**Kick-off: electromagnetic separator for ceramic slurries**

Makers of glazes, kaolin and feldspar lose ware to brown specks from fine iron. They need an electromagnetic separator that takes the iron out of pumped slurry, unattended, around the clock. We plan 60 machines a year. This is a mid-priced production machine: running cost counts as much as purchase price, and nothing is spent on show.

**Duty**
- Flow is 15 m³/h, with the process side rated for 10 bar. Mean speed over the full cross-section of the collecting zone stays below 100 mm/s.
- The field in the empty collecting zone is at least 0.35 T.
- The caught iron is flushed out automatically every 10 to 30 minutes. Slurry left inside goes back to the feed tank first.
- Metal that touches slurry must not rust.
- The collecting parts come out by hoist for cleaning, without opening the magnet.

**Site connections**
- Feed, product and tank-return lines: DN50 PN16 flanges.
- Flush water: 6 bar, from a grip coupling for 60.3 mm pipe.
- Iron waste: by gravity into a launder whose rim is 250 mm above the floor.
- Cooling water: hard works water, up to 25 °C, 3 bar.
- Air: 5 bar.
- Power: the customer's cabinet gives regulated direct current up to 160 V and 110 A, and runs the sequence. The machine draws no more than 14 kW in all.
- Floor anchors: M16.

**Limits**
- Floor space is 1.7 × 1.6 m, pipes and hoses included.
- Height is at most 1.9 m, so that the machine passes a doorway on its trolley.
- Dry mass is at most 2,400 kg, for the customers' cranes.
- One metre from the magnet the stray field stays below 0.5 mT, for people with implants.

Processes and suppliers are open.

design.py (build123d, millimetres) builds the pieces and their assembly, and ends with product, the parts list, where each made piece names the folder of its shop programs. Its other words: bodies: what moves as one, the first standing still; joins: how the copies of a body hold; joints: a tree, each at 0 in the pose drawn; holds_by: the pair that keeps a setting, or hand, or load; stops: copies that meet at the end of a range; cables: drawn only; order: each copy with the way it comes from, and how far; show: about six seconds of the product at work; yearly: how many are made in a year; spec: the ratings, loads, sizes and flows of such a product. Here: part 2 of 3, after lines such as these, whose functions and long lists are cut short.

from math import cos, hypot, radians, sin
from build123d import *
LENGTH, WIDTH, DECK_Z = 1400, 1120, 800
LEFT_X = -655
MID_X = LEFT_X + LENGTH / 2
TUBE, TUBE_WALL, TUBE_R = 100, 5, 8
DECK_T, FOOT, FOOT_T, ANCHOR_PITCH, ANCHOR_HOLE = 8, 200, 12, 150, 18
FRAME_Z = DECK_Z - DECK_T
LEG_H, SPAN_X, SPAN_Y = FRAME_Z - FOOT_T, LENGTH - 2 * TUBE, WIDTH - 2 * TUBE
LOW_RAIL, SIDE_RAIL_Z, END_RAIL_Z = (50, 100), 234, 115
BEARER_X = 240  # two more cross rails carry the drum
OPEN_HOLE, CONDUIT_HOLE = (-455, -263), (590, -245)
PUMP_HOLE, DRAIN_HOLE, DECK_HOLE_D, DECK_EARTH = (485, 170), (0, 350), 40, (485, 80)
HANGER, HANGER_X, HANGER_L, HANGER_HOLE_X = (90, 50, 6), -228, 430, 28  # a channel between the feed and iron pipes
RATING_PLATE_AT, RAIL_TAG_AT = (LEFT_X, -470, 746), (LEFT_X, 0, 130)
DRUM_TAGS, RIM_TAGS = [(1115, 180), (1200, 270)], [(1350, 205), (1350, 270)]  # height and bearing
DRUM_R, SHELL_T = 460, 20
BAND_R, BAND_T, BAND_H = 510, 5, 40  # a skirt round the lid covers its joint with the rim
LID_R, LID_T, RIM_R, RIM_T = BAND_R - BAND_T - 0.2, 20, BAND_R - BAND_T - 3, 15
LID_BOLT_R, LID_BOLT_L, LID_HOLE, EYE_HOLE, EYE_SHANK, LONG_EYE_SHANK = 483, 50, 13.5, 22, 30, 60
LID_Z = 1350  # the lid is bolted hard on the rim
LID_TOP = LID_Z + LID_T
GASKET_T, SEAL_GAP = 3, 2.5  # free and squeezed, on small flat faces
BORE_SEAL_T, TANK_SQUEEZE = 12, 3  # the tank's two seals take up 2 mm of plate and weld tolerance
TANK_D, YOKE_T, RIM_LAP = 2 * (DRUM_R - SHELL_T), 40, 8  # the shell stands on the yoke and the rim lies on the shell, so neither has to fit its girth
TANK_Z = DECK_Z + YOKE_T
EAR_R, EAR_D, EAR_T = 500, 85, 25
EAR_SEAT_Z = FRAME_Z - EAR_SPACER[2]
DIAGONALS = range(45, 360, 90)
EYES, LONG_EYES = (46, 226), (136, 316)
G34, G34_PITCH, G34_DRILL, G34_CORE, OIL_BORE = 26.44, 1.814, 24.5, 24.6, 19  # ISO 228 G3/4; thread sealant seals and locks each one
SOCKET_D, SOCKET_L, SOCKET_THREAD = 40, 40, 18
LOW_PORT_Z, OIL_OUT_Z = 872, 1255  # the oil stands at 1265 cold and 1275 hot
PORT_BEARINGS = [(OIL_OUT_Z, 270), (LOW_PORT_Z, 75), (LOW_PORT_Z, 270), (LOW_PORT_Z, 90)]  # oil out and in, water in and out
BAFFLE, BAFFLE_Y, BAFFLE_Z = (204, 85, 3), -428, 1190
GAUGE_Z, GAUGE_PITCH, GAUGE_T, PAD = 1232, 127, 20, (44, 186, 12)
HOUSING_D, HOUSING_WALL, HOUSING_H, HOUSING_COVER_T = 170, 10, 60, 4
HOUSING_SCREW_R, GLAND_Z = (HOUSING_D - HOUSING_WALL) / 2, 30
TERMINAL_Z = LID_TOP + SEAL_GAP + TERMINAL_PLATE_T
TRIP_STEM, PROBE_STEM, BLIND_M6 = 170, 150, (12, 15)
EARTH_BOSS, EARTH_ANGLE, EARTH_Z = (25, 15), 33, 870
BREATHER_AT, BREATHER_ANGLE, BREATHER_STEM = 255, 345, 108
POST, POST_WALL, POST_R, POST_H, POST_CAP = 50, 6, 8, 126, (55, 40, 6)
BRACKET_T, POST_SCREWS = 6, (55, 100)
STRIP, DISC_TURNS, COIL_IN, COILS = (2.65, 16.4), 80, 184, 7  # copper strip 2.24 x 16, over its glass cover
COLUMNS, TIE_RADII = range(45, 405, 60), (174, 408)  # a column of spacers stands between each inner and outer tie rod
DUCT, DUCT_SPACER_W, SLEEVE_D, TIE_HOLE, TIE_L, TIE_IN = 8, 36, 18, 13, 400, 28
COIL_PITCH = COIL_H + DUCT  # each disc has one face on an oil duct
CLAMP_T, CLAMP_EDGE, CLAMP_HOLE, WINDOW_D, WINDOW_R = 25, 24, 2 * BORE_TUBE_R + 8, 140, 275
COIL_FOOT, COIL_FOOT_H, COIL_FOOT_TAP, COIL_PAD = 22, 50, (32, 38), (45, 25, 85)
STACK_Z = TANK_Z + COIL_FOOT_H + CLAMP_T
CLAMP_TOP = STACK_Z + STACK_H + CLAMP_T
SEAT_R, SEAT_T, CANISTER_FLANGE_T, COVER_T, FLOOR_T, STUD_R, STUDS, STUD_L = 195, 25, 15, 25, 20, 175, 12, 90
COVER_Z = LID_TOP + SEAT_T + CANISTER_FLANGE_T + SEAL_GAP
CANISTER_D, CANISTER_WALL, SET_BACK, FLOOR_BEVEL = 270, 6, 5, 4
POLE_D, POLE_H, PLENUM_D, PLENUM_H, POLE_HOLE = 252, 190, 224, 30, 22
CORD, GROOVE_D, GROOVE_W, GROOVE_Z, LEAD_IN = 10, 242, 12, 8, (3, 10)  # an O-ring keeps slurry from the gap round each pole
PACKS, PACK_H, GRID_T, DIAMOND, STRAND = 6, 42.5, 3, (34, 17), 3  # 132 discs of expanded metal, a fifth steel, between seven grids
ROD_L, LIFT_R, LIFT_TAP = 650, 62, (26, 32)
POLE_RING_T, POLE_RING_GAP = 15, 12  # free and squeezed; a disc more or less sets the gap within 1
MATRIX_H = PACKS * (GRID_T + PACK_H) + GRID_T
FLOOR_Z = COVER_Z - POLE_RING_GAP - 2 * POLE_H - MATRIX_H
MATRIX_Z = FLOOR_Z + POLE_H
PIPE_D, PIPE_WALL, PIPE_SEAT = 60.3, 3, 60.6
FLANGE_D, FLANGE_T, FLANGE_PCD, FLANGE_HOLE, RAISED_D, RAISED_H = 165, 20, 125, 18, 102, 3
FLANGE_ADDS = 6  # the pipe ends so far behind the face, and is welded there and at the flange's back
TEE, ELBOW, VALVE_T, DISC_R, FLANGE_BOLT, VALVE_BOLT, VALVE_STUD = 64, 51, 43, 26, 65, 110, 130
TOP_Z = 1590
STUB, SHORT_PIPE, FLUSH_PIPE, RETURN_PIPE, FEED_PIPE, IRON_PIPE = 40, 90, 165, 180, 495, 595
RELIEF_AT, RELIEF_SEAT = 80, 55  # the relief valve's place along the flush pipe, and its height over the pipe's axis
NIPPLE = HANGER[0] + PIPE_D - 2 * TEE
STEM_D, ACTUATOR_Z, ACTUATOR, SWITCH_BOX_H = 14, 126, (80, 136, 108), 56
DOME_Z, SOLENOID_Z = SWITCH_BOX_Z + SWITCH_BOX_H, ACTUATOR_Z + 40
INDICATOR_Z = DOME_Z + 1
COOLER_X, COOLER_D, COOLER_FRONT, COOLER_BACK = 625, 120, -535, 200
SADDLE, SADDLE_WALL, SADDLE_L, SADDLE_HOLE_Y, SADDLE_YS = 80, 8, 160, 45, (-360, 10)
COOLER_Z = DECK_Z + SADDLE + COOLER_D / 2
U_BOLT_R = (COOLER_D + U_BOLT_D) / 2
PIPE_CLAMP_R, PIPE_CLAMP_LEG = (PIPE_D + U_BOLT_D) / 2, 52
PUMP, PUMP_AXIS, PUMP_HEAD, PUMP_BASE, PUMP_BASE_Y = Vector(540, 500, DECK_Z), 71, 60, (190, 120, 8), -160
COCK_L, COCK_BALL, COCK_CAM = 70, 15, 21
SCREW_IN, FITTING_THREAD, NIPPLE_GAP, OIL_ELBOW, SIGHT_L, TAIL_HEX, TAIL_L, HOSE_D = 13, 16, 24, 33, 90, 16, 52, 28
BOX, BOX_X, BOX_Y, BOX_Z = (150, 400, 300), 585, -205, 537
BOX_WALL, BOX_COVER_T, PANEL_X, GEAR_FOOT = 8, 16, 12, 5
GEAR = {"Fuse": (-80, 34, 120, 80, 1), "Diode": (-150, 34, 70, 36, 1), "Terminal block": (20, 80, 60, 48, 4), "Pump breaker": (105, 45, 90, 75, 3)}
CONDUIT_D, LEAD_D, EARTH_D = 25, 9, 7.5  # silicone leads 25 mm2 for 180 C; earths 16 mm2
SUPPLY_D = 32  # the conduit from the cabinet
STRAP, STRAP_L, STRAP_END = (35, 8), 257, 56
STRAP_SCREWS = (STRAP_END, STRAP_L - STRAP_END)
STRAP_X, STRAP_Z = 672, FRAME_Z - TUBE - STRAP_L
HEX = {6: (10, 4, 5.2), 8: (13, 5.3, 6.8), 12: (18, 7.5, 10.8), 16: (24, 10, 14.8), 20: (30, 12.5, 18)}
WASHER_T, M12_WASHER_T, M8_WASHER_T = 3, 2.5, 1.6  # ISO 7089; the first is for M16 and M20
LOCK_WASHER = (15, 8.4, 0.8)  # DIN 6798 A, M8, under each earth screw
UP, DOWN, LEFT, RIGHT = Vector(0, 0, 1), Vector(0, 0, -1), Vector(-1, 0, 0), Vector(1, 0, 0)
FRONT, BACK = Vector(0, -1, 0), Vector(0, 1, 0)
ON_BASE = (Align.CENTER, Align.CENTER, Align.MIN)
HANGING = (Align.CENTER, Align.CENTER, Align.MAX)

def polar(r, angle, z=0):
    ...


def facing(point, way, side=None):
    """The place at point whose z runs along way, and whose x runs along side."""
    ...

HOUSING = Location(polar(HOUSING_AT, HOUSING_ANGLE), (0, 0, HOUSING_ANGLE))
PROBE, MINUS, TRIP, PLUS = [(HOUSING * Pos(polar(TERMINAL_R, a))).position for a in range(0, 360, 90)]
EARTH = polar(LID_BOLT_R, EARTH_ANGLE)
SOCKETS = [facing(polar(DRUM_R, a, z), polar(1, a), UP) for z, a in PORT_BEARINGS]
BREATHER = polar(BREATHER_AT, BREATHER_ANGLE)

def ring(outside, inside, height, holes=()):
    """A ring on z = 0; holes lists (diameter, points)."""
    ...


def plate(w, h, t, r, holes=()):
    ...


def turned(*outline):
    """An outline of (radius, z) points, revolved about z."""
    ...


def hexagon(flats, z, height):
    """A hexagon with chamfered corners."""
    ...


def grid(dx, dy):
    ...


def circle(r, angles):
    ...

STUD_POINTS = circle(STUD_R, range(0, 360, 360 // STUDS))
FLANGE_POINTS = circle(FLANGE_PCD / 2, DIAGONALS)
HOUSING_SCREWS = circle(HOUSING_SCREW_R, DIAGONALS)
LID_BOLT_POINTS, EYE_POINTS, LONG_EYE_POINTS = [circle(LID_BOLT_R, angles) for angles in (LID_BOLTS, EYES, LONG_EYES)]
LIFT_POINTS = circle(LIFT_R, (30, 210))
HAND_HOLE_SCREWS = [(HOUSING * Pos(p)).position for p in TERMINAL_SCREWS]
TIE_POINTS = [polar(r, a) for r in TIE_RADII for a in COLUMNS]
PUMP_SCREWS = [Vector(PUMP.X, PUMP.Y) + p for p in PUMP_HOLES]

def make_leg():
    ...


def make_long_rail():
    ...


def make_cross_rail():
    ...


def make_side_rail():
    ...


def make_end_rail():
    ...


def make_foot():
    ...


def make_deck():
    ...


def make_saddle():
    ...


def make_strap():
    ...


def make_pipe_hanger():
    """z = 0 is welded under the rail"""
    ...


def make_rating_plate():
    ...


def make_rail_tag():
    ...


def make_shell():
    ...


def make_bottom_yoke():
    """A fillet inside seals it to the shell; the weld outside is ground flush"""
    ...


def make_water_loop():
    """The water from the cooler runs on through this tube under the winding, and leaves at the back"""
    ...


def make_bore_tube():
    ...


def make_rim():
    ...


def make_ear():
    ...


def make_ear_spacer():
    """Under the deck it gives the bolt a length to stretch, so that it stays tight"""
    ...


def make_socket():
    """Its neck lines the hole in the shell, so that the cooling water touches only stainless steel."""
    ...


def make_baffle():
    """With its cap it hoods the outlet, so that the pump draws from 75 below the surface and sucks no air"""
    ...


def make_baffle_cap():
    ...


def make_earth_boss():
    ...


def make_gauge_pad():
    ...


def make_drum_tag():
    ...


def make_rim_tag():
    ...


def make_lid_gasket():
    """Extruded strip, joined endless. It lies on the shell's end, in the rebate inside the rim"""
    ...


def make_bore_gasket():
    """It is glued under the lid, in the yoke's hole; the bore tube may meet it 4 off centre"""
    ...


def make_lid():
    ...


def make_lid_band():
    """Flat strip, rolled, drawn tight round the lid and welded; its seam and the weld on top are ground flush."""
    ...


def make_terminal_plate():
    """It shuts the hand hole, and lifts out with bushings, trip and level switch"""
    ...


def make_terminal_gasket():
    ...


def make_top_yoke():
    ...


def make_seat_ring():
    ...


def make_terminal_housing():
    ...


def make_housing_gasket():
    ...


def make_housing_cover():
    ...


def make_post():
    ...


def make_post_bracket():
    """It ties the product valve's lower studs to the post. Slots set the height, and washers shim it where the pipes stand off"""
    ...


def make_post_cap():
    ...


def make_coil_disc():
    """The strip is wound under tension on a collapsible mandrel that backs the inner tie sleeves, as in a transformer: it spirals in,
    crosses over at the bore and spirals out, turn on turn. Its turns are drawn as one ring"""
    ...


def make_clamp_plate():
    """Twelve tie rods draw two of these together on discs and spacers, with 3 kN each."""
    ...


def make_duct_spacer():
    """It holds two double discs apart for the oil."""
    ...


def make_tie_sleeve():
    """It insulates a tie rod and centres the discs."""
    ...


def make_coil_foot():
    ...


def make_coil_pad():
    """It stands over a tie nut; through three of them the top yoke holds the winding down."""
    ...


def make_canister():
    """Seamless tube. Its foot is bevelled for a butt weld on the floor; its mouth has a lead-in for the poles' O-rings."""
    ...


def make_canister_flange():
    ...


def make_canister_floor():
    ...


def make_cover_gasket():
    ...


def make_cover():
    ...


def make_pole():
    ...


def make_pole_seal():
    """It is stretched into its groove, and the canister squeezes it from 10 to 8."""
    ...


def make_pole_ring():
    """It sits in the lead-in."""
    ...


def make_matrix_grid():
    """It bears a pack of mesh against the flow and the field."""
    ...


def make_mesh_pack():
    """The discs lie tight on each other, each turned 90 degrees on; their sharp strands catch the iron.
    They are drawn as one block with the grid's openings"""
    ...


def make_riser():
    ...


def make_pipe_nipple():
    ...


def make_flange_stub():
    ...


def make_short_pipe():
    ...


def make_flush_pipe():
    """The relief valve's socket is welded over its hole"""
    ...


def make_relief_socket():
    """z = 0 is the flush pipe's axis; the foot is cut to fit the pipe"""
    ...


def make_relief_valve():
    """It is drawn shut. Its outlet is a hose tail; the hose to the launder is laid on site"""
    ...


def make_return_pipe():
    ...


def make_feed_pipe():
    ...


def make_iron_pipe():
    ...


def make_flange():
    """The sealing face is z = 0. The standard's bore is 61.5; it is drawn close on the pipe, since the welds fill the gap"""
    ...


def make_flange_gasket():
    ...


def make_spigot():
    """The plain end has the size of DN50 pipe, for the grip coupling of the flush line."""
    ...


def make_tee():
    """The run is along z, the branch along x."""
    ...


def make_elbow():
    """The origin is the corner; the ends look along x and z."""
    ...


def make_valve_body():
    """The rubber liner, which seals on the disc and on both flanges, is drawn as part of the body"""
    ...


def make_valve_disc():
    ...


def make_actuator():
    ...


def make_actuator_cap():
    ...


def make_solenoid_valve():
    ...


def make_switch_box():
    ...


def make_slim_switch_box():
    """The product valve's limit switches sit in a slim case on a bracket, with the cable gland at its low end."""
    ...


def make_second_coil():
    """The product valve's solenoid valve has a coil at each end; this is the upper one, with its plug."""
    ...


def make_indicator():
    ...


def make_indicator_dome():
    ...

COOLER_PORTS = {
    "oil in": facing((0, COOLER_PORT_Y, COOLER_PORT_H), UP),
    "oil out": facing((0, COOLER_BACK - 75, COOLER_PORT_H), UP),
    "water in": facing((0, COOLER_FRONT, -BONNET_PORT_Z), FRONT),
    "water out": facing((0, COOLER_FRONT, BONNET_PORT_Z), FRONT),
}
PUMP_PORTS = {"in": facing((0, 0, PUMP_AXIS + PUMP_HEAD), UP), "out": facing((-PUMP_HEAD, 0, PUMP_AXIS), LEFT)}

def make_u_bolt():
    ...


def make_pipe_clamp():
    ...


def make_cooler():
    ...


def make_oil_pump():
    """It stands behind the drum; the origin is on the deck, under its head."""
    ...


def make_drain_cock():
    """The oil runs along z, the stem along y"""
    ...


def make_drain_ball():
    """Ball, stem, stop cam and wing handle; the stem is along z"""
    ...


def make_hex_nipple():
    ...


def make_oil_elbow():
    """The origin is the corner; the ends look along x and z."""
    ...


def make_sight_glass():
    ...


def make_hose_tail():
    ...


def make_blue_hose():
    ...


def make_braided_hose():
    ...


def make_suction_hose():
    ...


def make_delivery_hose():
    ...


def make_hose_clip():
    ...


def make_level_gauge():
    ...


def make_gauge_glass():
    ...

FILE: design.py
def make_gauge_bolt():
    with BuildPart() as part:
        add(hexagon(17, 0, 7))
        Cylinder(5, GAUGE_T + 11, align=HANGING)
        with Locations((0, 0, -6)):
            Cylinder(2.5, GAUGE_T + 5, align=HANGING, mode=Mode.SUBTRACT)
    return part.part

def make_breather_stem():
    with BuildPart() as part:
        add(hexagon(41, 0, 16))
        add(turned((0, -16), (G34 / 2, -16), (G34 / 2, 0), (18, 0), (18, 16), (27, 26), (27, BREATHER_STEM), (0, BREATHER_STEM)))
        Hole(8)
    return part.part


def make_breather_cap():
    with BuildPart() as part:
        Cylinder(30, 110, align=ON_BASE)
        fillet(part.edges().group_by(Axis.Z)[-1], 6)
        Cylinder(24, 104, align=ON_BASE, mode=Mode.SUBTRACT)
        with Locations(facing((0, 0, 96), Vector(1, 1, 0))):
            Cylinder(3, 32, align=ON_BASE, mode=Mode.SUBTRACT)  # vent
    return part.part


# ---- Electrical parts and fasteners

def make_bushing():
    """The brass stud and its insulator are drawn as one"""
    with BuildPart() as part:
        add(turned((0, -48), (5, -48), (5, -34), (11, -34), (11, -18), (G34 / 2, -18), (G34 / 2, 0), (15, 0), (15, 14), (5, 18), (5, 36), (0, 36)))
        add(hexagon(32, 0, 8))
        add(hexagon(17, 18, 12))
        add(hexagon(17, -44, 10))
    return part.part


def make_thermal_trip():
    """Its stem reaches the hottest oil, above the winding"""
    with BuildPart() as part:
        add(turned((0, -TRIP_STEM), (5, -TRIP_STEM), (5, -18), (G34 / 2, -18), (G34 / 2, 0), (13, 0), (13, 24), (0, 24)))
        add(hexagon(32, 0, 8))
    return part.part


def make_level_switch():
    """In series with the trip; it opens when the oil has sunk to 1245, 45 above the winding.
    It is capacitive, since the coil's field would work a float's reed contact"""
    with BuildPart() as part:
        add(turned((0, -PROBE_STEM), (5, -PROBE_STEM), (5, -18), (G34 / 2, -18), (G34 / 2, 0), (13, 0), (13, 24), (0, 24)))
        add(hexagon(32, 0, 8))
    return part.part


def make_gland(d):
    r = d / 2
    with BuildPart() as part:
        add(hexagon(d + 9, 0, 8))
        add(turned((0, -10), (r, -10), (r, 0), (r + 3.5, 0), (r + 3.5, 22), (r + 1.5, 26), (0, 26)))
        with Locations(UP * 26):
            CounterBoreHole(r - 2, r, 18)
    return part.part


def make_cable_gland():
    with BuildPart() as part:
        add(hexagon(19, 0, 3.5))
        add(turned((0, -8), (8, -8), (8, 0), (7.6, 0), (7.6, 5.5), (10.6, 5.5), (10.6, 19), (7.6, 25), (0, 25)))
        Hole(5)
    return part.part


def make_grommet():
    waist, lip, bore = DECK_HOLE_D / 2, DECK_HOLE_D / 2 + 2, CONDUIT_D / 2 + 0.5
    return turned((bore, -5), (waist, -5), (lip, 0), (waist, 0), (waist, DECK_T), (lip, DECK_T), (lip, DECK_T + 5), (bore, DECK_T + 5))


# Conduits to the drum and from the cabinet; cables for the pump, the earth and the cabinet's controls
BOX_GLANDS = [facing((30, CONDUIT_HOLE[1] - BOX_Y, BOX[2] / 2), UP), facing((35, BOX[1] / 2, -100), BACK)]
BOX_CABLE_GLANDS = [facing((35, BOX[1] / 2, z), BACK) for z in (78, 108, -55)]
BOX_SCREWS = [facing(Vector(STRAP_X - BOX_X, 0, STRAP_Z + z - BOX_Z) + way * BOX[1] / 2, way) for way in (FRONT, BACK) for z in STRAP_SCREWS]


BOX_COVER_POINTS = [Vector(BOX[0] - BOX_COVER_T, y, z) for y, z in grid(BOX[1] - 24, BOX[2] - 24)]
GEAR_PLACES = {name: facing((PANEL_X, y, 0), RIGHT, BACK) for name, (y, *_) in GEAR.items()}
GEAR_HOLES = {name: [(0, side * (length / 2 + 8)) for side in (-1, 1)] for name, (_, _, length, _, _) in GEAR.items()}
GEAR_SCREWS = [place * Pos(hole) for name, place in GEAR_PLACES.items() for hole in GEAR_HOLES[name]]
BOX_THREADS = [(8, 1.25, BOX_WALL, BOX_SCREWS), (CONDUIT_D, 1.5, BOX_WALL, BOX_GLANDS[:1]), (SUPPLY_D, 1.5, BOX_WALL, BOX_GLANDS[1:]),
               (16, 1.5, BOX_WALL, BOX_CABLE_GLANDS), (5, 0.8, 9, GEAR_SCREWS), (6, 1, 12, [facing(p, RIGHT) for p in BOX_COVER_POINTS])]  # size, pitch, depth, places


def make_terminal_box():
    """The back is x = 0, and the cover faces out of the stand. Sheet walls and mounting plate, with their nuts, are drawn solid"""
    depth, width, height = BOX
    with BuildPart() as part:
        with BuildSketch(Plane.YZ):
            RectangleRounded(width, height, 4)
        extrude(amount=depth - BOX_COVER_T)
        with BuildSketch(Plane.YZ.offset(PANEL_X)) as room:
            Rectangle(width - 2 * BOX_WALL, height - 2 * BOX_WALL)
            chamfer(room.vertices(), 20)
        extrude(amount=depth, mode=Mode.SUBTRACT)
        with Locations(*[facing((0, y, z), LEFT) for y, z in grid(width - 44, height - 60) + grid(width - 170, height - 130)]):
            Cylinder(6, 2, align=ON_BASE)  # plugs in the wall-fixing holes, and the studs of the mounting plate
        for d, _, deep, places in BOX_THREADS:
            with Locations(*places):
                Hole(d / 2, deep + 1)
    return part.part


def make_box_cover():
    _, width, height = BOX
    with BuildPart() as part:
        with BuildSketch(Plane.YZ.offset(BOX[0] - BOX_COVER_T)):
            RectangleRounded(width - 4, height - 4, 2)
        extrude(amount=2)
        with BuildSketch(Plane.YZ.offset(BOX[0])):
            RectangleRounded(width, height, 4)
        extrude(amount=2 - BOX_COVER_T)
        with Locations(*[facing(p, RIGHT) for p in BOX_COVER_POINTS]):
            Hole(3.3)
    return part.part


def studs_of(name):
    """The tips of a unit's terminals: the lower row, then the upper one."""
    _, width, length, height, poles = GEAR[name]
    return [[Vector(width * ((k + 0.5) / poles - 0.5), side * (length / 2 - 8), height / 2 + 8) for k in range(poles)] for side in (-1, 1)]


def make_gear(name):
    """A fuse, diode, terminal block or breaker: foot, body and a terminal at each end of each pole"""
    _, width, length, height, _ = GEAR[name]
    with BuildPart() as part:
        add(plate(width, length + 32, GEAR_FOOT, 3, [(5.5, GEAR_HOLES[name])]))
        Box(width, length, height / 2, align=ON_BASE)
        Box(width, length - 36, height, align=ON_BASE)
        with Locations(*sum(studs_of(name), [])):
            Cylinder(4, 8, align=HANGING)
    return part.part


def make_eye_bolt(shank):
    with BuildPart() as part:
        add(turned((0, -shank), (10, -shank), (10, 0), (20, 0), (20, 6), (10, 15), (0, 15)))
        with Locations((0, 0, 36)):
            Torus(28, 8, rotation=(90, 0, 0))
    return part.part


def make_eye_nut():
    """Three of them lift the winding into the drum"""
    with BuildPart() as part:
        add(turned((0, 0), (15, 0), (15, 6), (11, 11), (0, 11)))
        with Locations((0, 0, 26)):
            Torus(21, 5, rotation=(90, 0, 0))
        Cylinder(6, 20, align=ON_BASE, mode=Mode.SUBTRACT)
    return part.part


def make_bolt(d, length):
    with BuildPart() as part:
        add(hexagon(HEX[d][0], 0, HEX[d][1]))
        Cylinder(d / 2, length, align=HANGING)
    return part.part


def make_nut(d):
    with BuildPart() as part:
        add(hexagon(HEX[d][0], 0, HEX[d][2]))
        Hole(d / 2)
    return part.part


def make_lock_nut(d):
    flats, _, height = HEX[d]
    with BuildPart() as part:
        add(hexagon(flats, 0, height))
        with Locations(UP * height):
            Cone(0.47 * flats, 0.4 * flats, 0.3 * d, align=ON_BASE)
        Hole(d / 2)
    return part.part


def make_washer(d, outside, t=WASHER_T):
    return ring(outside, d + 1, t)


def make_earth_washer():
    """Its teeth are left out"""
    return ring(*LOCK_WASHER)


def make_rod(d, length):
    with BuildPart() as part:
        Cylinder(d / 2, length, align=HANGING)
    return part.part


def make_lid_bolt():
    with BuildPart() as part:
        with BuildSketch(Plane.XZ):
            with BuildLine():
                Polyline((5, 6.6), (0, 6.6), (0, -LID_BOLT_L), (6, -LID_BOLT_L), (6, 0), (10.5, 0), (10.5, 1))
                RadiusArc((10.5, 1), (5, 6.6), -11)
            make_face()
        revolve(axis=Axis.Z)
        with BuildSketch(Plane.XY.offset(6.6)):
            RegularPolygon(4, 6, major_radius=False)
        extrude(amount=-4.2, mode=Mode.SUBTRACT)
    return part.part


def make_terminal_screw():
    with BuildPart() as part:
        add(turned((0, -25), (3, -25), (3, 0), (5, 0), (5, 6), (0, 6)))
        with BuildSketch(Plane.XY.offset(6)):
            RegularPolygon(2.5, 6, major_radius=False)
        extrude(amount=-3.3, mode=Mode.SUBTRACT)
    return part.part


def make_cover_screw():
    return turned((0, -12), (2.5, -12), (2.5, 0), (4.75, 0), (4.75, 0.6), (4.1, 1.4), (1.9, 2.75), (1.6, 2.75), (1.6, 1), (0, 1))


# ---- Where things are

def beyond(start, way, gap):
    """Where the pipe goes on after a pair of flanges."""
    return start + way * (2 * FLANGE_ADDS + gap)


TOP_ELBOW = UP * TOP_Z
SPOOL = beyond(TOP_ELBOW + FRONT * (ELBOW + STUB), FRONT, SEAL_GAP)
TOP_TEE = beyond(SPOOL + FRONT * SHORT_PIPE, FRONT, SEAL_GAP) + FRONT * TEE  # with the spool out, the cover lifts straight past its flange
NOZZLE = UP * (FLOOR_Z - FLANGE_ADDS)
LOW_TEE = beyond(NOZZLE + DOWN * SHORT_PIPE, DOWN, SEAL_GAP) + DOWN * TEE
FEED_TEE = LOW_TEE + FRONT * (2 * TEE + NIPPLE)

# Bolted joints: the end of the pipe before it, the way away from the canister, the side that the bolts come from, the valve's stem
VALVES = {
    "flush": (TOP_TEE + LEFT * (TEE + FLUSH_PIPE), LEFT, LEFT, FRONT),
    "product": (TOP_TEE + FRONT * TEE, FRONT, BACK, RIGHT),
    "feed": (FEED_TEE + LEFT * (TEE + STUB), LEFT, RIGHT, FRONT),
    "return": (FEED_TEE + FRONT * (TEE + SHORT_PIPE), FRONT, FRONT, RIGHT),
    "iron": (LOW_TEE + DOWN * (TEE + STUB), DOWN, DOWN, RIGHT),
}
GASKETED = [(TOP_ELBOW + FRONT * (ELBOW + STUB), FRONT, BACK), (SPOOL + FRONT * SHORT_PIPE, FRONT, FRONT), (NOZZLE + DOWN * SHORT_PIPE, DOWN, DOWN)]
FLANGED = [(*joint, SEAL_GAP) for joint in GASKETED] + [(*joint[:3], VALVE_T) for joint in VALVES.values()]
AFTER = {name: beyond(start, way, VALVE_T) for name, (start, way, _, _) in VALVES.items()}
PORTS = {"product": (AFTER["product"] + FRONT * SHORT_PIPE, FRONT), "feed": (AFTER["feed"] + LEFT * FEED_PIPE, LEFT),
         "return": (AFTER["return"] + FRONT * RETURN_PIPE, FRONT)}
IRON_ELBOW = AFTER["iron"] + DOWN * (STUB + ELBOW)

FLANGES = [place for start, way, _, gap in FLANGED
           for place in (facing(start + way * FLANGE_ADDS, -way), facing(start + way * (FLANGE_ADDS + gap), way))]

FLANGES += [facing(end + way * FLANGE_ADDS, -way) for end, way in PORTS.values()]
VALVE_PLACES = {name: facing(start + way * (FLANGE_ADDS + VALVE_T / 2), stem, -way) for name, (start, way, _, stem) in VALVES.items()}
DOMED = [name for name in VALVES if name != "product"]


def bolting(joints, side):
    """Places on the flanges' backs: side 1 for the bolts, -1 for the nuts."""
    return [facing(start + way * (FLANGE_ADDS + gap / 2) + heads * side * (FLANGE_T + gap / 2), heads * side) * Pos(p)
            for start, way, heads, gap in joints for p in FLANGE_POINTS]


# The product valve has studs, since no bolt would go in between its neighbours; the post's bracket lies under two of their nuts.
STUDDED, VALVE_BOLTED = FLANGED[4], [FLANGED[3], *FLANGED[5:]]
STUD_SEATS = sorted(bolting([STUDDED], 1), key=lambda place: place.position.Z)
WASHER_SEATS = bolting(FLANGED, -1) + STUD_SEATS[2:]
NUT_SEATS = [seat * Pos(0, 0, WASHER_T) for seat in WASHER_SEATS] + [seat * Pos(0, 0, BRACKET_T) for seat in STUD_SEATS[:2]]
BRACKET_Y = STUD_SEATS[0].position.Y
POST_AT = Vector(0, BRACKET_Y - POST / 2, LID_TOP)
POST_SEATS = [facing((0, BRACKET_Y + BRACKET_T, LID_TOP + z), BACK) for z in POST_SCREWS]
PIPE_CLAMPS = [facing((HANGER_X - HANGER_HOLE_X, at.Y, at.Z), way, UP) for at, way in ((FEED_TEE, FRONT), (IRON_ELBOW, BACK))]
HOUSING_PLACE = Pos(HOUSING.position + UP * LID_TOP)
COOLER = Vector(COOLER_X, 0, COOLER_Z)
SOCKET_Y = -DRUM_R - SOCKET_L
OUTLET_ELBOW = Vector(0, SOCKET_Y - NIPPLE_GAP - OIL_ELBOW, OIL_OUT_Z)
SIGHT = OUTLET_ELBOW + DOWN * (OIL_ELBOW + NIPPLE_GAP + SIGHT_L / 2)
HOSE_ELBOW = SIGHT + DOWN * (SIGHT_L / 2 + NIPPLE_GAP + OIL_ELBOW)
COOLER_IN, COOLER_OUT = [COOLER + COOLER_PORTS[name].position for name in ("oil in", "oil out")]

INLET, INLET_WAY = SOCKETS[1] * Pos(0, 0, SOCKET_L), polar(1, PORT_BEARINGS[1][1])
COCK = Vector(*DRAIN_HOLE, DECK_Z - NIPPLE_GAP - COCK_L / 2)
NIPPLES = [facing((0, SOCKET_Y, OIL_OUT_Z), FRONT), facing(OUTLET_ELBOW + DOWN * OIL_ELBOW, DOWN), facing(SIGHT + DOWN * SIGHT_L / 2, DOWN),
           Pos(COOLER_IN), Pos(COOLER_OUT), INLET, facing((*DRAIN_HOLE, DECK_Z), DOWN)]
OIL_ELBOWS = [facing(OUTLET_ELBOW, BACK, DOWN), facing(HOSE_ELBOW, UP, RIGHT),
              *[facing(at + way * (NIPPLE_GAP + OIL_ELBOW), -way, out)
                for at, way, out in ((COOLER_IN, UP, LEFT), (COOLER_OUT, UP, BACK), (INLET.position, INLET_WAY, INLET_WAY.cross(UP)))]]
ELBOW_TAILS = [elbow * facing(RIGHT * OIL_ELBOW, RIGHT) for elbow in OIL_ELBOWS]

# Oil: drum, sight glass, braided hose, the cooler's shell, suction hose, pump, delivery hose, and into the drum at the back.
# Water: the cooler's tubes, blue hose, and the loop in the drum. The last three tails take the site's water hoses and the drain hose.
HOSES = ["Blue hose-1", "Braided hose-1", "Suction hose-1", "Delivery hose-1"]
TAILS = [SOCKETS[2] * Pos(0, 0, SOCKET_L), Pos(COOLER) * COOLER_PORTS["water out"], *ELBOW_TAILS[1:4],
         *[Pos(PUMP) * place for place in PUMP_PORTS.values()], ELBOW_TAILS[4],
         Pos(COOLER) * COOLER_PORTS["water in"], SOCKETS[3] * Pos(0, 0, SOCKET_L), facing(COCK + DOWN * COCK_L / 2, DOWN)]
PAD_PLACE = facing((-DRUM_R, 0, GAUGE_Z), LEFT, FRONT)
BOX_PLACE = Pos(BOX_X, BOX_Y, BOX_Z)
GLANDS = [HOUSING_PLACE * facing((HOUSING_D / 2, 0, GLAND_Z), RIGHT), *[BOX_PLACE * place for place in BOX_GLANDS]]
CABLE_GLANDS = [BOX_PLACE * place for place in BOX_CABLE_GLANDS]
EARTH_BOSSES = [facing((*DECK_EARTH, FRAME_Z), DOWN), facing(polar(DRUM_R, EARTH_ANGLE, EARTH_Z), polar(1, EARTH_ANGLE))]
EARTH_SCREWS = [Pos(EARTH + UP * LID_TOP), *[boss * Pos(0, 0, EARTH_BOSS[1]) for boss in EARTH_BOSSES]]
CORNERS = [(MID_X + x, y) for x, y in grid(LENGTH - TUBE, WIDTH - TUBE)]
COIL_ZS = [STACK_Z + DUCT + k * COIL_PITCH for k in range(COILS)]
TIE_NUT_Z = CLAMP_TOP + M12_WASHER_T
POLES, NUT_Z = [facing(UP * MATRIX_Z, DOWN), Pos(0, 0, MATRIX_Z + MATRIX_H)], POLE_H - PLENUM_H
LAYERS = [UP * (MATRIX_Z + k * (GRID_T + PACK_H)) for k in range(PACKS + 1)]
SQUEEZE = (GASKET_T - SEAL_GAP) / 2

if __name__ == "__main__":
    def copies(piece, places):
        return [(place if isinstance(place, Location) else Pos(place)) * piece for place in places]

    def on_valves(piece, *places, valves=VALVES):
        return copies(piece, [VALVE_PLACES[name] * place for name in valves for place in places or [Pos()]])

    def lifted(points, z, way=UP):
        return [facing(p + UP * z, way) for p in points]

    assembly = Compound(children=[
        *copies(make_foot(), [(x, y, 0) for x, y in CORNERS]),  # Foot
        *copies(make_leg(), [(x, y, FOOT_T) for x, y in CORNERS]),  # Leg
        *copies(make_long_rail(), [facing((LEFT_X + TUBE, s * (WIDTH - TUBE) / 2, FRAME_Z - TUBE / 2), RIGHT, BACK) for s in (-1, 1)]),  # Long rail
        *copies(make_cross_rail(), [facing((x, -SPAN_Y / 2, FRAME_Z - TUBE / 2), BACK, RIGHT) for x in (CORNERS[0][0], CORNERS[2][0], -BEARER_X, BEARER_X)]),  # Cross rail
        *copies(make_side_rail(), [facing((LEFT_X + TUBE, s * (WIDTH - LOW_RAIL[0]) / 2, SIDE_RAIL_Z), RIGHT, BACK) for s in (-1, 1)]),  # Side rail
        *copies(make_end_rail(), [facing((MID_X + s * (LENGTH - LOW_RAIL[0]) / 2, -SPAN_Y / 2, END_RAIL_Z), BACK, RIGHT) for s in (-1, 1)]),  # End rail
        Pos(0, 0, FRAME_Z) * make_deck(),  # Deck-1
        *copies(make_saddle(), [facing((COOLER_X + SADDLE_L / 2, y, DECK_Z + SADDLE), LEFT, BACK) for y in SADDLE_YS]),  # Saddle
        *copies(make_strap(), [(STRAP_X, BOX_Y + s * (BOX[1] + STRAP[1]) / 2, STRAP_Z) for s in (-1, 1)]),  # Strap
        facing((HANGER_X, FEED_TEE.Y / 2, FRAME_Z - TUBE), DOWN, FRONT) * make_pipe_hanger(),  # Pipe hanger-1
        facing(RATING_PLATE_AT, LEFT, FRONT) * make_rating_plate(),  # Rating plate-1
        facing(RAIL_TAG_AT, LEFT, FRONT) * make_rail_tag(),  # Rail tag-1

        Pos(0, 0, TANK_Z) * make_shell(),  # Shell-1
        Pos(0, 0, DECK_Z) * make_bottom_yoke(),  # Bottom yoke-1
        Pos(0, 0, TANK_Z) * make_bore_tube(),  # Bore tube-1
        Pos(0, 0, LOW_PORT_Z) * make_water_loop(),  # Water loop-1
        Pos(0, 0, LID_Z - RIM_T) * make_rim(),  # Rim-1
        *copies(make_ear(), [Location(polar(EAR_R, a, DECK_Z), (0, 0, a)) for a in DIAGONALS]),  # Ear
        *copies(make_ear_spacer(), lifted(circle(EAR_R, DIAGONALS), EAR_SEAT_Z)),  # Ear spacer
        *copies(make_washer(20, 37), lifted(circle(EAR_R, DIAGONALS), EAR_SEAT_Z, DOWN)),  # Ear washer
        *copies(make_bolt(20, 50), lifted(circle(EAR_R, DIAGONALS), EAR_SEAT_Z - WASHER_T, DOWN)),  # Ear bolt
        *copies(make_socket(), SOCKETS),  # Socket
        facing((0, BAFFLE_Y, BAFFLE_Z), BACK, LEFT) * make_baffle(),  # Baffle-1
        Pos(0, 0, BAFFLE_Z + BAFFLE[1]) * make_baffle_cap(),  # Baffle cap-1
        *copies(make_earth_boss(), EARTH_BOSSES),  # Earth boss
        PAD_PLACE * make_gauge_pad(),  # Gauge pad-1
        *copies(make_drum_tag(), [Location((0, 0, z), (0, 0, a)) for z, a in DRUM_TAGS]),  # Drum tag
        *copies(make_rim_tag(), [Location((0, 0, z), (0, 0, a)) for z, a in RIM_TAGS]),  # Rim tag

        *copies(make_coil_disc(), [UP * z for z in COIL_ZS]),  # Coil disc
        *copies(make_duct_spacer(), [Location((0, 0, STACK_Z + k * COIL_PITCH), (0, 0, a)) for k in range(COILS + 1) for a in COLUMNS]),  # Duct spacer
        *copies(make_clamp_plate(), [UP * (STACK_Z - CLAMP_T), UP * (CLAMP_TOP - CLAMP_T)]),  # Clamp plate
        *copies(make_coil_foot(), lifted(TIE_POINTS, TANK_Z)),  # Coil foot
        *copies(make_rod(12, TIE_L), lifted(TIE_POINTS, TANK_Z + COIL_FOOT_H - TIE_IN + TIE_L)),  # Tie rod
        *copies(make_tie_sleeve(), lifted(TIE_POINTS, STACK_Z)),  # Tie sleeve
        *copies(make_washer(12, 24, M12_WASHER_T), lifted(TIE_POINTS, CLAMP_TOP)),  # Tie washer
        *copies(make_nut(12), lifted(TIE_POINTS, TIE_NUT_Z)),  # Tie nut
        *copies(make_eye_nut(), [Location(polar(TIE_RADII[1], a, TIE_NUT_Z + HEX[12][2]), (0, 0, a + 90)) for a in COLUMNS[1::2]]),  # Eye nut
        *copies(make_coil_pad(), lifted(circle(TIE_RADII[1], COLUMNS[::2]), (CLAMP_TOP + LID_Z - YOKE_T - COIL_PAD[2]) / 2)),  # Coil pad

        Pos(0, 0, LID_Z - RIM_T - TANK_SQUEEZE / 2) * make_lid_gasket(),  # Lid gasket-1
        Pos(0, 0, LID_Z - BORE_SEAL_T + TANK_SQUEEZE / 2) * make_bore_gasket(),  # Bore gasket-1
        Pos(0, 0, LID_Z) * make_lid(),  # Lid-1
        Pos(0, 0, LID_TOP - BAND_H) * make_lid_band(),  # Lid band-1
        Pos(0, 0, LID_Z - YOKE_T) * make_top_yoke(),  # Top yoke-1
        Pos(0, 0, LID_TOP) * make_seat_ring(),  # Seat ring-1
        HOUSING_PLACE * make_terminal_housing(),  # Terminal housing-1
        HOUSING_PLACE * Pos(0, 0, HOUSING_H - SQUEEZE) * make_housing_gasket(),  # Housing gasket-1
        HOUSING_PLACE * Pos(0, 0, HOUSING_H + SEAL_GAP) * make_housing_cover(),  # Housing cover-1
        *copies(make_cover_screw(), [HOUSING_PLACE * p for p in lifted(HOUSING_SCREWS, HOUSING_H + SEAL_GAP + HOUSING_COVER_T)]),  # Cover screw
        Pos(0, 0, LID_TOP - SQUEEZE) * HOUSING * make_terminal_gasket(),  # Terminal gasket-1
        Pos(0, 0, LID_TOP + SEAL_GAP) * HOUSING * make_terminal_plate(),  # Terminal plate-1
        *copies(make_terminal_screw(), lifted(HAND_HOLE_SCREWS, TERMINAL_Z)),  # Terminal screw
        *copies(make_bushing(), lifted([PLUS, MINUS], TERMINAL_Z)),  # Bushing
        Pos(TRIP + UP * TERMINAL_Z) * make_thermal_trip(),  # Thermal trip-1
        Pos(PROBE + UP * TERMINAL_Z) * make_level_switch(),  # Level switch-1
        *copies(make_earth_washer(), EARTH_SCREWS),  # Earth washer
        *copies(make_bolt(8, 12), [seat * Pos(0, 0, LOCK_WASHER[2]) for seat in EARTH_SCREWS]),  # Earth screw
        Pos(POST_AT) * make_post(),  # Post-1
        facing(POST_AT + Vector(POST / 2, -POST / 2 - POST_CAP[2], POST_H + POST_CAP[2]), LEFT, BACK) * make_post_cap(),  # Post cap-1
        facing((0, BRACKET_Y, TOP_Z), BACK, LEFT) * make_post_bracket(),  # Post bracket-1
        *copies(make_washer(8, 16, M8_WASHER_T), POST_SEATS),  # Post washer
        *copies(make_bolt(8, 16), [seat * Pos(0, 0, M8_WASHER_T) for seat in POST_SEATS]),  # Post screw
        *copies(make_lid_bolt(), lifted(LID_BOLT_POINTS, LID_TOP)),  # Lid bolt
        *copies(make_nut(12), lifted(LID_BOLT_POINTS, LID_Z - RIM_T, DOWN)),  # Lid nut
        *copies(make_eye_bolt(EYE_SHANK), [Location(polar(LID_BOLT_R, a, LID_TOP), (0, 0, a)) for a in EYES]),  # Eye bolt
        *copies(make_eye_bolt(LONG_EYE_SHANK), [Location(polar(LID_BOLT_R, a, LID_TOP), (0, 0, a)) for a in LONG_EYES]),  # Long eye bolt
        *copies(make_nut(20), [Location(polar(LID_BOLT_R, a, LID_Z - RIM_T - HEX[20][2]), (0, 0, a + 30)) for a in LONG_EYES]),  # Eye bolt nut
        Pos(BREATHER + UP * LID_TOP) * make_breather_stem(),  # Breather stem-1
        Pos(BREATHER + UP * (LID_TOP + BREATHER_STEM)) * make_breather_cap(),  # Breather cap-1

        Pos(0, 0, FLOOR_Z) * make_canister(),  # Canister-1
        Pos(0, 0, LID_TOP + SEAT_T) * make_canister_flange(),  # Canister flange-1
        Pos(0, 0, FLOOR_Z - FLOOR_T) * make_canister_floor(),  # Canister floor-1
        *copies(make_pole(), POLES),  # Pole

        *copies(make_pole_seal(), [pole * Pos(0, 0, GROOVE_Z + GROOVE_W / 2) for pole in POLES]),  # Pole seal
        *copies(make_bolt(12, 20), [POLES[1] * Pos(p + UP * NUT_Z) for p in LIFT_POINTS]),  # Pole plug
        *copies(make_matrix_grid(), LAYERS),  # Matrix grid
        *copies(make_mesh_pack(), lifted(LAYERS[:-1], GRID_T)),  # Mesh pack
        Pos(0, 0, MATRIX_Z + (MATRIX_H + ROD_L) / 2) * make_rod(20, ROD_L),  # Matrix rod-1
        *copies(make_lock_nut(20), [facing(UP * (MATRIX_Z - NUT_Z), DOWN), UP * (MATRIX_Z + MATRIX_H + NUT_Z)]),  # Matrix nut
        Pos(0, 0, COVER_Z - (POLE_RING_T + POLE_RING_GAP) / 2) * make_pole_ring(),  # Pole ring-1
        Pos(0, 0, COVER_Z - SEAL_GAP - SQUEEZE) * make_cover_gasket(),  # Cover gasket-1
        Pos(0, 0, COVER_Z) * make_cover(),  # Cover-1
        *copies(make_rod(16, STUD_L), lifted(STUD_POINTS, LID_TOP + 1 + STUD_L)),  # Stud
        *copies(make_washer(16, 30), lifted(STUD_POINTS, COVER_Z + COVER_T)),  # Stud washer
        *copies(make_nut(16), lifted(STUD_POINTS, COVER_Z + COVER_T + WASHER_T)),  # Stud nut

        Pos(0, 0, COVER_Z + SET_BACK) * make_riser(),  # Riser-1
        *copies(make_elbow(), [facing(TOP_ELBOW, DOWN, FRONT), facing(IRON_ELBOW, UP, LEFT)]),  # Elbow
        *copies(make_tee(), [facing(TOP_TEE, FRONT, LEFT), facing(LOW_TEE, DOWN, FRONT), facing(FEED_TEE, FRONT, LEFT)]),  # Tee
        *copies(make_short_pipe(), [facing(SPOOL, FRONT), facing(NOZZLE, DOWN), facing(AFTER["product"], FRONT), facing(FEED_TEE + FRONT * TEE, FRONT)]),  # Short pipe
        *copies(make_flange_stub(), [facing(TOP_ELBOW + FRONT * ELBOW, FRONT), facing(FEED_TEE + LEFT * TEE, LEFT),
                                     facing(LOW_TEE + DOWN * TEE, DOWN), facing(AFTER["iron"], DOWN)]),  # Flange stub
        facing(LOW_TEE + FRONT * TEE, FRONT) * make_pipe_nipple(),  # Pipe nipple-1
        facing(TOP_TEE + LEFT * TEE, LEFT, UP) * make_flush_pipe(),  # Flush pipe-1
        Pos(TOP_TEE + LEFT * (TEE + RELIEF_AT)) * make_relief_socket(),  # Relief socket-1
        Pos(TOP_TEE + LEFT * (TEE + RELIEF_AT) + UP * RELIEF_SEAT) * make_relief_valve(),  # Relief valve-1
        facing(AFTER["flush"], LEFT) * make_spigot(),  # Spigot-1
        facing(AFTER["feed"], LEFT) * make_feed_pipe(),  # Feed pipe-1
        facing(AFTER["return"], FRONT) * make_return_pipe(),  # Return pipe-1
        facing(IRON_ELBOW + LEFT * ELBOW, LEFT) * make_iron_pipe(),  # Iron pipe-1
        *copies(make_flange(), FLANGES),  # Flange
        *copies(make_flange_gasket(), [facing(start + way * (FLANGE_ADDS - SQUEEZE), way) for start, way, _ in GASKETED]),  # Flange gasket
        *copies(make_bolt(16, FLANGE_BOLT), bolting(FLANGED[:3], 1)),  # Flange bolt
        *copies(make_bolt(16, VALVE_BOLT), bolting(VALVE_BOLTED, 1)),  # Valve bolt
        *copies(make_rod(16, VALVE_STUD), [seat * Pos(0, 0, (VALVE_STUD - VALVE_T + BRACKET_T - WASHER_T) / 2 - FLANGE_T) for seat in STUD_SEATS]),  # Valve stud
        *copies(make_washer(16, 30), WASHER_SEATS),  # Flange washer
        *copies(make_nut(16), NUT_SEATS),  # Flange nut
        *copies(make_pipe_clamp(), PIPE_CLAMPS),  # Pipe clamp

        *on_valves(make_valve_body()),  # Valve body
        *on_valves(make_valve_disc()),  # Valve disc
        *on_valves(make_actuator()),  # Actuator
        *on_valves(make_actuator_cap(), *[facing(way * ACTUATOR[1] / 2 + UP * (ACTUATOR_Z + ACTUATOR[2] / 2), way, RIGHT) for way in (FRONT, BACK)]),  # Actuator cap
        *on_valves(make_solenoid_valve()),  # Solenoid valve
        *on_valves(make_switch_box(), valves=DOMED),  # Switch box
        *on_valves(make_indicator(), Pos(0, 0, INDICATOR_Z), valves=DOMED),  # Indicator
        *on_valves(make_indicator_dome(), Pos(0, 0, DOME_Z), valves=DOMED),  # Indicator dome
        VALVE_PLACES["product"] * make_slim_switch_box(),  # Slim switch box-1
        VALVE_PLACES["product"] * make_second_coil(),  # Second coil-1

        Pos(COOLER) * make_cooler(),  # Cooler-1
        *copies(make_u_bolt(), [COOLER + BACK * (y + SADDLE_HOLE_Y) for y in SADDLE_YS]),  # U-bolt
        *copies(make_lock_nut(8), [facing((COOLER_X + s * U_BOLT_R, y + SADDLE_HOLE_Y, DECK_Z + SADDLE - SADDLE_WALL), DOWN) for y in SADDLE_YS for s in (-1, 1)]
                + [clamp * facing((s * PIPE_CLAMP_R, 0, -PIPE_D / 2 - HANGER[2]), DOWN) for clamp in PIPE_CLAMPS for s in (-1, 1)]),  # U-bolt nut
        Pos(PUMP) * make_oil_pump(),  # Oil pump-1
        *copies(make_bolt(8, 16), lifted(PUMP_SCREWS, DECK_Z + PUMP_BASE[2])),  # Pump screw
        *copies(make_hex_nipple(), NIPPLES),  # Hex nipple
        *copies(make_oil_elbow(), OIL_ELBOWS),  # Oil elbow
        Pos(COCK) * make_drain_cock(),  # Drain cock-1
        facing(COCK, BACK, RIGHT) * make_drain_ball(),  # Drain ball-1
        Location(SIGHT, (0, 0, -45)) * make_sight_glass(),  # Sight glass-1
        *copies(make_hose_tail(), TAILS),  # Hose tail
        Pos() * make_blue_hose(),  # Blue hose-1
        Pos() * make_braided_hose(),  # Braided hose-1
        Pos() * make_suction_hose(),  # Suction hose-1
        Pos() * make_delivery_hose(),  # Delivery hose-1
        *copies(make_hose_clip(), [tail * Pos(0, 0, TAIL_HEX + 14) for tail in TAILS[:2 * len(HOSES)]]),  # Hose clip
        PAD_PLACE * Pos(0, 0, PAD[2]) * make_level_gauge(),  # Level gauge-1
        PAD_PLACE * Pos(0, 0, PAD[2] + GAUGE_T - 8) * make_gauge_glass(),  # Gauge glass-1
        *copies(make_gauge_bolt(), [PAD_PLACE * Pos(0, s * GAUGE_PITCH / 2, PAD[2] + GAUGE_T) for s in (-1, 1)]),  # Gauge bolt

        BOX_PLACE * make_terminal_box(),  # Terminal box-1
        *copies(make_bolt(8, 16), [BOX_PLACE * place * Pos(0, 0, STRAP[1]) for place in BOX_SCREWS]),  # Box screw
        BOX_PLACE * make_box_cover(),  # Box cover-1
        *copies(make_terminal_screw(), [BOX_PLACE * facing(p + RIGHT * BOX_COVER_T, RIGHT) for p in BOX_COVER_POINTS]),  # Box cover screw
        BOX_PLACE * GEAR_PLACES["Fuse"] * make_gear("Fuse"),  # Fuse-1
        BOX_PLACE * GEAR_PLACES["Diode"] * make_gear("Diode"),  # Diode-1
        BOX_PLACE * GEAR_PLACES["Terminal block"] * make_gear("Terminal block"),  # Terminal block-1
        BOX_PLACE * GEAR_PLACES["Pump breaker"] * make_gear("Pump breaker"),  # Pump breaker-1
        *copies(make_cover_screw(), [BOX_PLACE * place * Pos(0, 0, GEAR_FOOT) for place in GEAR_SCREWS]),  # Panel screw
        *copies(make_gland(CONDUIT_D), GLANDS[:2]),  # Gland
        GLANDS[2] * make_gland(SUPPLY_D),  # Supply gland-1
        *copies(make_cable_gland(), CABLE_GLANDS),  # Cable gland
        *copies(make_grommet(), [(*hole, FRAME_Z) for hole in (CONDUIT_HOLE, PUMP_HOLE)]),  # Grommet
    ])


# ---- The product

GREEN, BRIGHT, BLACK = "#8fc597 paint", "stainless steel", "blackened steel"
STEEL, INOX, FERRITIC = "mild steel S235", "stainless steel 304", "stainless steel 430"
VALVE = "wafer butterfly valve DN50 PN16, EPDM seat, with double-acting air actuator, 24 V solenoid and limit switch box"
COCK_NAME = "ball valve G3/4 with wing handle, PTFE seats"


def made(material, finish, *names):
    return {name: {"folder": name.lower().replace(" ", "_").replace("-", "_"), "material": material, "finish": finish} for name in names}


def thread(male, start, end, d=G34, pitch=G34_PITCH):
    return {"male": male, "d": d, "pitch": pitch, "from": tuple(start), "to": tuple(end)}


def bought(name, finish, material, grams=None, threads=()):
    return {"bought": name, "finish": finish, "material": material, **({"grams": grams} if grams else {}), **({"threads": list(threads)} if threads else {})}


def port(mouth, way, depth=SOCKET_THREAD, **size):
    """A female thread that opens toward way."""
    return thread(False, mouth, Vector(mouth) - way * depth, **size)


def named(piece, *numbers):
    return [f"{piece}-{n}" for n in numbers]


def first(piece, count):
    return named(piece, *range(1, count + 1))


def put(names, way, travel):
    return {"put": [names] if isinstance(names, str) else names, "from": tuple(way), "travel": travel}


def each(names, way, travel):
    return [put(name, way, travel) for name in names]


PIECES = {
    **made(STEEL, GREEN, "Foot", "Leg", "Long rail", "Cross rail", "Side rail", "End rail", "Deck", "Saddle", "Strap", "Pipe hanger", "Shell", "Bottom yoke",
           "Rim", "Ear", "Ear spacer", "Baffle", "Baffle cap", "Earth boss", "Gauge pad", "Lid", "Lid band", "Top yoke", "Seat ring",
           "Terminal housing", "Housing cover", "Terminal plate", "Post", "Post cap"),
    **made(INOX, BRIGHT, "Bore tube", "Water loop", "Coil foot", "Canister", "Canister flange", "Canister floor", "Cover", "Riser", "Short pipe", "Flange stub",
           "Pipe nipple", "Flush pipe", "Relief socket", "Spigot", "Feed pipe", "Return pipe", "Iron pipe", "Post bracket", "U-bolt", "Pipe clamp",
           "Drum tag", "Rim tag", "Rail tag"),
    **made(INOX, GREEN, "Socket"),
    **made(FERRITIC, BRIGHT, "Pole", "Matrix grid"),
    **made("aluminium 5052-H32", "black paint", "Rating plate"),
    **made("phenolic laminate", "brown plastic", "Clamp plate", "Duct spacer", "Tie sleeve"),
    **made("rubber NBR", "black rubber", "Bore gasket", "Coil pad", "Terminal gasket", "Housing gasket"),
    **made("rubber EPDM", "black rubber", "Cover gasket", "Flange gasket", "Pole ring"),
    **{name: {"bought": size, "finish": finish} for name, size, finish in [
        ("Ear washer", "ISO7089 M20", "zinc steel"), ("Ear bolt", "ISO4017 M20x50", "zinc steel"), ("Eye bolt nut", "ISO4032 M20", GREEN),
        ("Lid nut", "ISO4032 M12", GREEN), ("Cover screw", "ISO7380 M5x12", GREEN), ("Terminal screw", "ISO4762 M6x25", "zinc steel"),
        ("Earth screw", "ISO4017 M8x12", "zinc steel"), ("Cable gland", "GLAND M16", "black plastic"),
        ("Stud", "ROD M16x90", BLACK), ("Stud washer", "ISO7089 M16", BLACK), ("Stud nut", "ISO4032 M16", BLACK),
        ("Pump screw", "ISO4017 M8x16", "zinc steel"), ("Box screw", "ISO4017 M8x16", BLACK),
        ("Box cover screw", "ISO4762 M6x25", "zinc steel"), ("Panel screw", "ISO7380 M5x12", "zinc steel")]},
    **{name: bought(size, BRIGHT, INOX) for name, size in [
        ("Tie rod", "ROD M12x400"), ("Tie washer", "ISO7089 M12"), ("Tie nut", "ISO4032 M12"),
        ("Matrix rod", "ROD M20x650"), ("Matrix nut", "ISO7040 M20"), ("Pole plug", "ISO4017 M12x20"),
        ("Flange", "plate flange EN 1092-1 type 01, DN50 PN16, stainless 304"), ("Flange bolt", "ISO4017 M16x65"), ("Valve bolt", "ISO4017 M16x110"),
        ("Valve stud", "ROD M16x130"), ("Flange washer", "ISO7089 M16"), ("Flange nut", "ISO4032 M16"),
        ("Post washer", "ISO7089 M8"), ("Post screw", "ISO4017 M8x16"), ("U-bolt nut", "ISO7040 M8"),
        ("Elbow", "butt-weld short-radius elbow DN50, stainless 304"), ("Tee", "butt-weld equal tee DN50, stainless 304"),
        ("Hose clip", "worm-drive hose clip 20-32")]},
    # The covered strip is stock, and the maker winds it on the former; the expanded metal is stock too, and is stacked between the grids.
    "Coil disc": bought("glass-covered copper winding wire, flat strip 2.24 x 16, class H, 292 m off the reel", "copper", "copper", 92400),
    "Mesh pack": bought("22 discs of expanded metal, stainless 430, mesh 10 x 5, strand 1 x 1", BRIGHT, FERRITIC, 3500),
    "Pole seal": bought("ORING 240x10", "black rubber", "rubber EPDM"),
    "Eye nut": bought("lifting eye nut DIN 582 M12", BRIGHT, INOX, 160, [thread(False, (0, 0, 0), UP * 11, 12, 1.75)]),
    "Eye bolt": bought("lifting eye bolt DIN 580 M20", GREEN, "steel", 450, [thread(True, (0, 0, 0), DOWN * EYE_SHANK, 20, 2.5)]),
    "Long eye bolt": bought("lifting eye bolt M20 x 60, collar as DIN 580", GREEN, "steel", 520, [thread(True, (0, 0, 0), DOWN * LONG_EYE_SHANK, 20, 2.5)]),
    "Lid bolt": bought("button head screw ISO 7380, M12 x 50, 10.9", GREEN, "steel", 55, [thread(True, (0, 0, 0), DOWN * LID_BOLT_L, 12, 1.75)]),
    "Lid gasket": bought("extruded nitrile sealing strip 12 x 18, joined endless", "black rubber", "rubber NBR"),
    "Valve body": bought(VALVE, "#1c3c82 paint", "ductile iron", 2000),
    "Valve disc": bought(VALVE, BRIGHT, INOX, 500),
    "Actuator": bought(VALVE, "aluminium", "aluminium", 2200),
    "Actuator cap": bought(VALVE, "#c0281e paint", "aluminium", 250),
    "Solenoid valve": bought(VALVE, "light grey paint", "aluminium", 350),
    "Switch box": bought(VALVE, "black paint", "aluminium", 600),
    "Slim switch box": bought(VALVE, "black paint", "aluminium", 350),
    "Second coil": bought(VALVE, "#a4a4a2 plastic", "PA6", 120),
    "Indicator": bought(VALVE, "#c0281e plastic", "ABS", 15),
    "Indicator dome": bought(VALVE, "clear", "PC", 30),
    "Cooler": bought("shell-and-tube oil cooler 12.6 kW, two water passes, G3/4", "black paint", "steel", 18000,
                     [port(place.position, Plane(place).z_dir) for place in COOLER_PORTS.values()]),
    "Oil pump": bought("gear pump with relief valve and motor, 400 V 550 W, 30 L/min, G3/4", "black paint", "cast iron", 16000,
                       [port(place.position, Plane(place).z_dir) for place in PUMP_PORTS.values()]),

    "Drain cock": bought(COCK_NAME, BRIGHT, INOX, 300, [port(way * COCK_L / 2, way, FITTING_THREAD) for way in (UP, DOWN)]),
    "Drain ball": bought(COCK_NAME, BRIGHT, INOX, 80),
    "Hex nipple": bought("hexagon nipple G3/4", BRIGHT, INOX, threads=[
        thread(True, DOWN * SCREW_IN, UP * 6), thread(True, UP * (NIPPLE_GAP - 6), UP * (NIPPLE_GAP + SCREW_IN))]),
    "Oil elbow": bought("female elbow G3/4", BRIGHT, INOX, threads=[port(way * OIL_ELBOW, way, FITTING_THREAD) for way in (UP, RIGHT)]),
    "Sight glass": bought("sight flow indicator G3/4", BRIGHT, INOX, threads=[port(way * SIGHT_L / 2, way, FITTING_THREAD) for way in (UP, DOWN)]),
    "Hose tail": bought("hose tail G3/4 x 19", BRIGHT, INOX, threads=[thread(True, DOWN * SCREW_IN, (0, 0, 0))]),
    "Relief valve": bought("stainless relief valve G3/4, set at 10 bar, with 19 mm hose tail", BRIGHT, INOX, 600, [thread(True, DOWN * SCREW_IN, (0, 0, 0))]),
    "Blue hose": bought("water hose 19 x 28, blue", "#14a5dc rubber", "rubber EPDM"),
    **{name: bought("oil hose 19 x 28, steel braided", "#b5a79a rubber", "rubber NBR") for name in ("Braided hose", "Suction hose", "Delivery hose")},
    "Level gauge": bought("oil level gauge, 127 centres", "chrome", "aluminium", 200),
    "Gauge glass": bought("oil level gauge, 127 centres", "#303038 plastic", "PA6", 15),
    "Gauge bolt": bought("hollow bolt M10 with seal", "chrome", "steel", threads=[thread(True, DOWN * GAUGE_T / 2, DOWN * (GAUGE_T + 11), 10, 1.5)]),
    "Breather stem": bought("drying breather G3/4", BRIGHT, INOX, 400, [thread(True, (0, 0, 0), DOWN * 16)]),
    "Breather cap": bought("drying breather G3/4", "#302a28 plastic", "PA6", 200),
    "Bushing": bought("insulated feed-through terminal 1 kV 250 A, G3/4", "brass", "brass", 250, [thread(True, (0, 0, 0), DOWN * 18)]),
    "Thermal trip": bought("screw-in thermal cut-out 85 C, 24 V 2 A, G3/4, stem 170", "brass", "brass", 200, [thread(True, (0, 0, 0), DOWN * 18)]),
    "Level switch": bought("screw-in capacitive level switch for oil to 120 C, two-wire, 24 V 0.2 A, G3/4, stem 150", "brass", "brass", 200, [thread(True, (0, 0, 0), DOWN * 18)]),
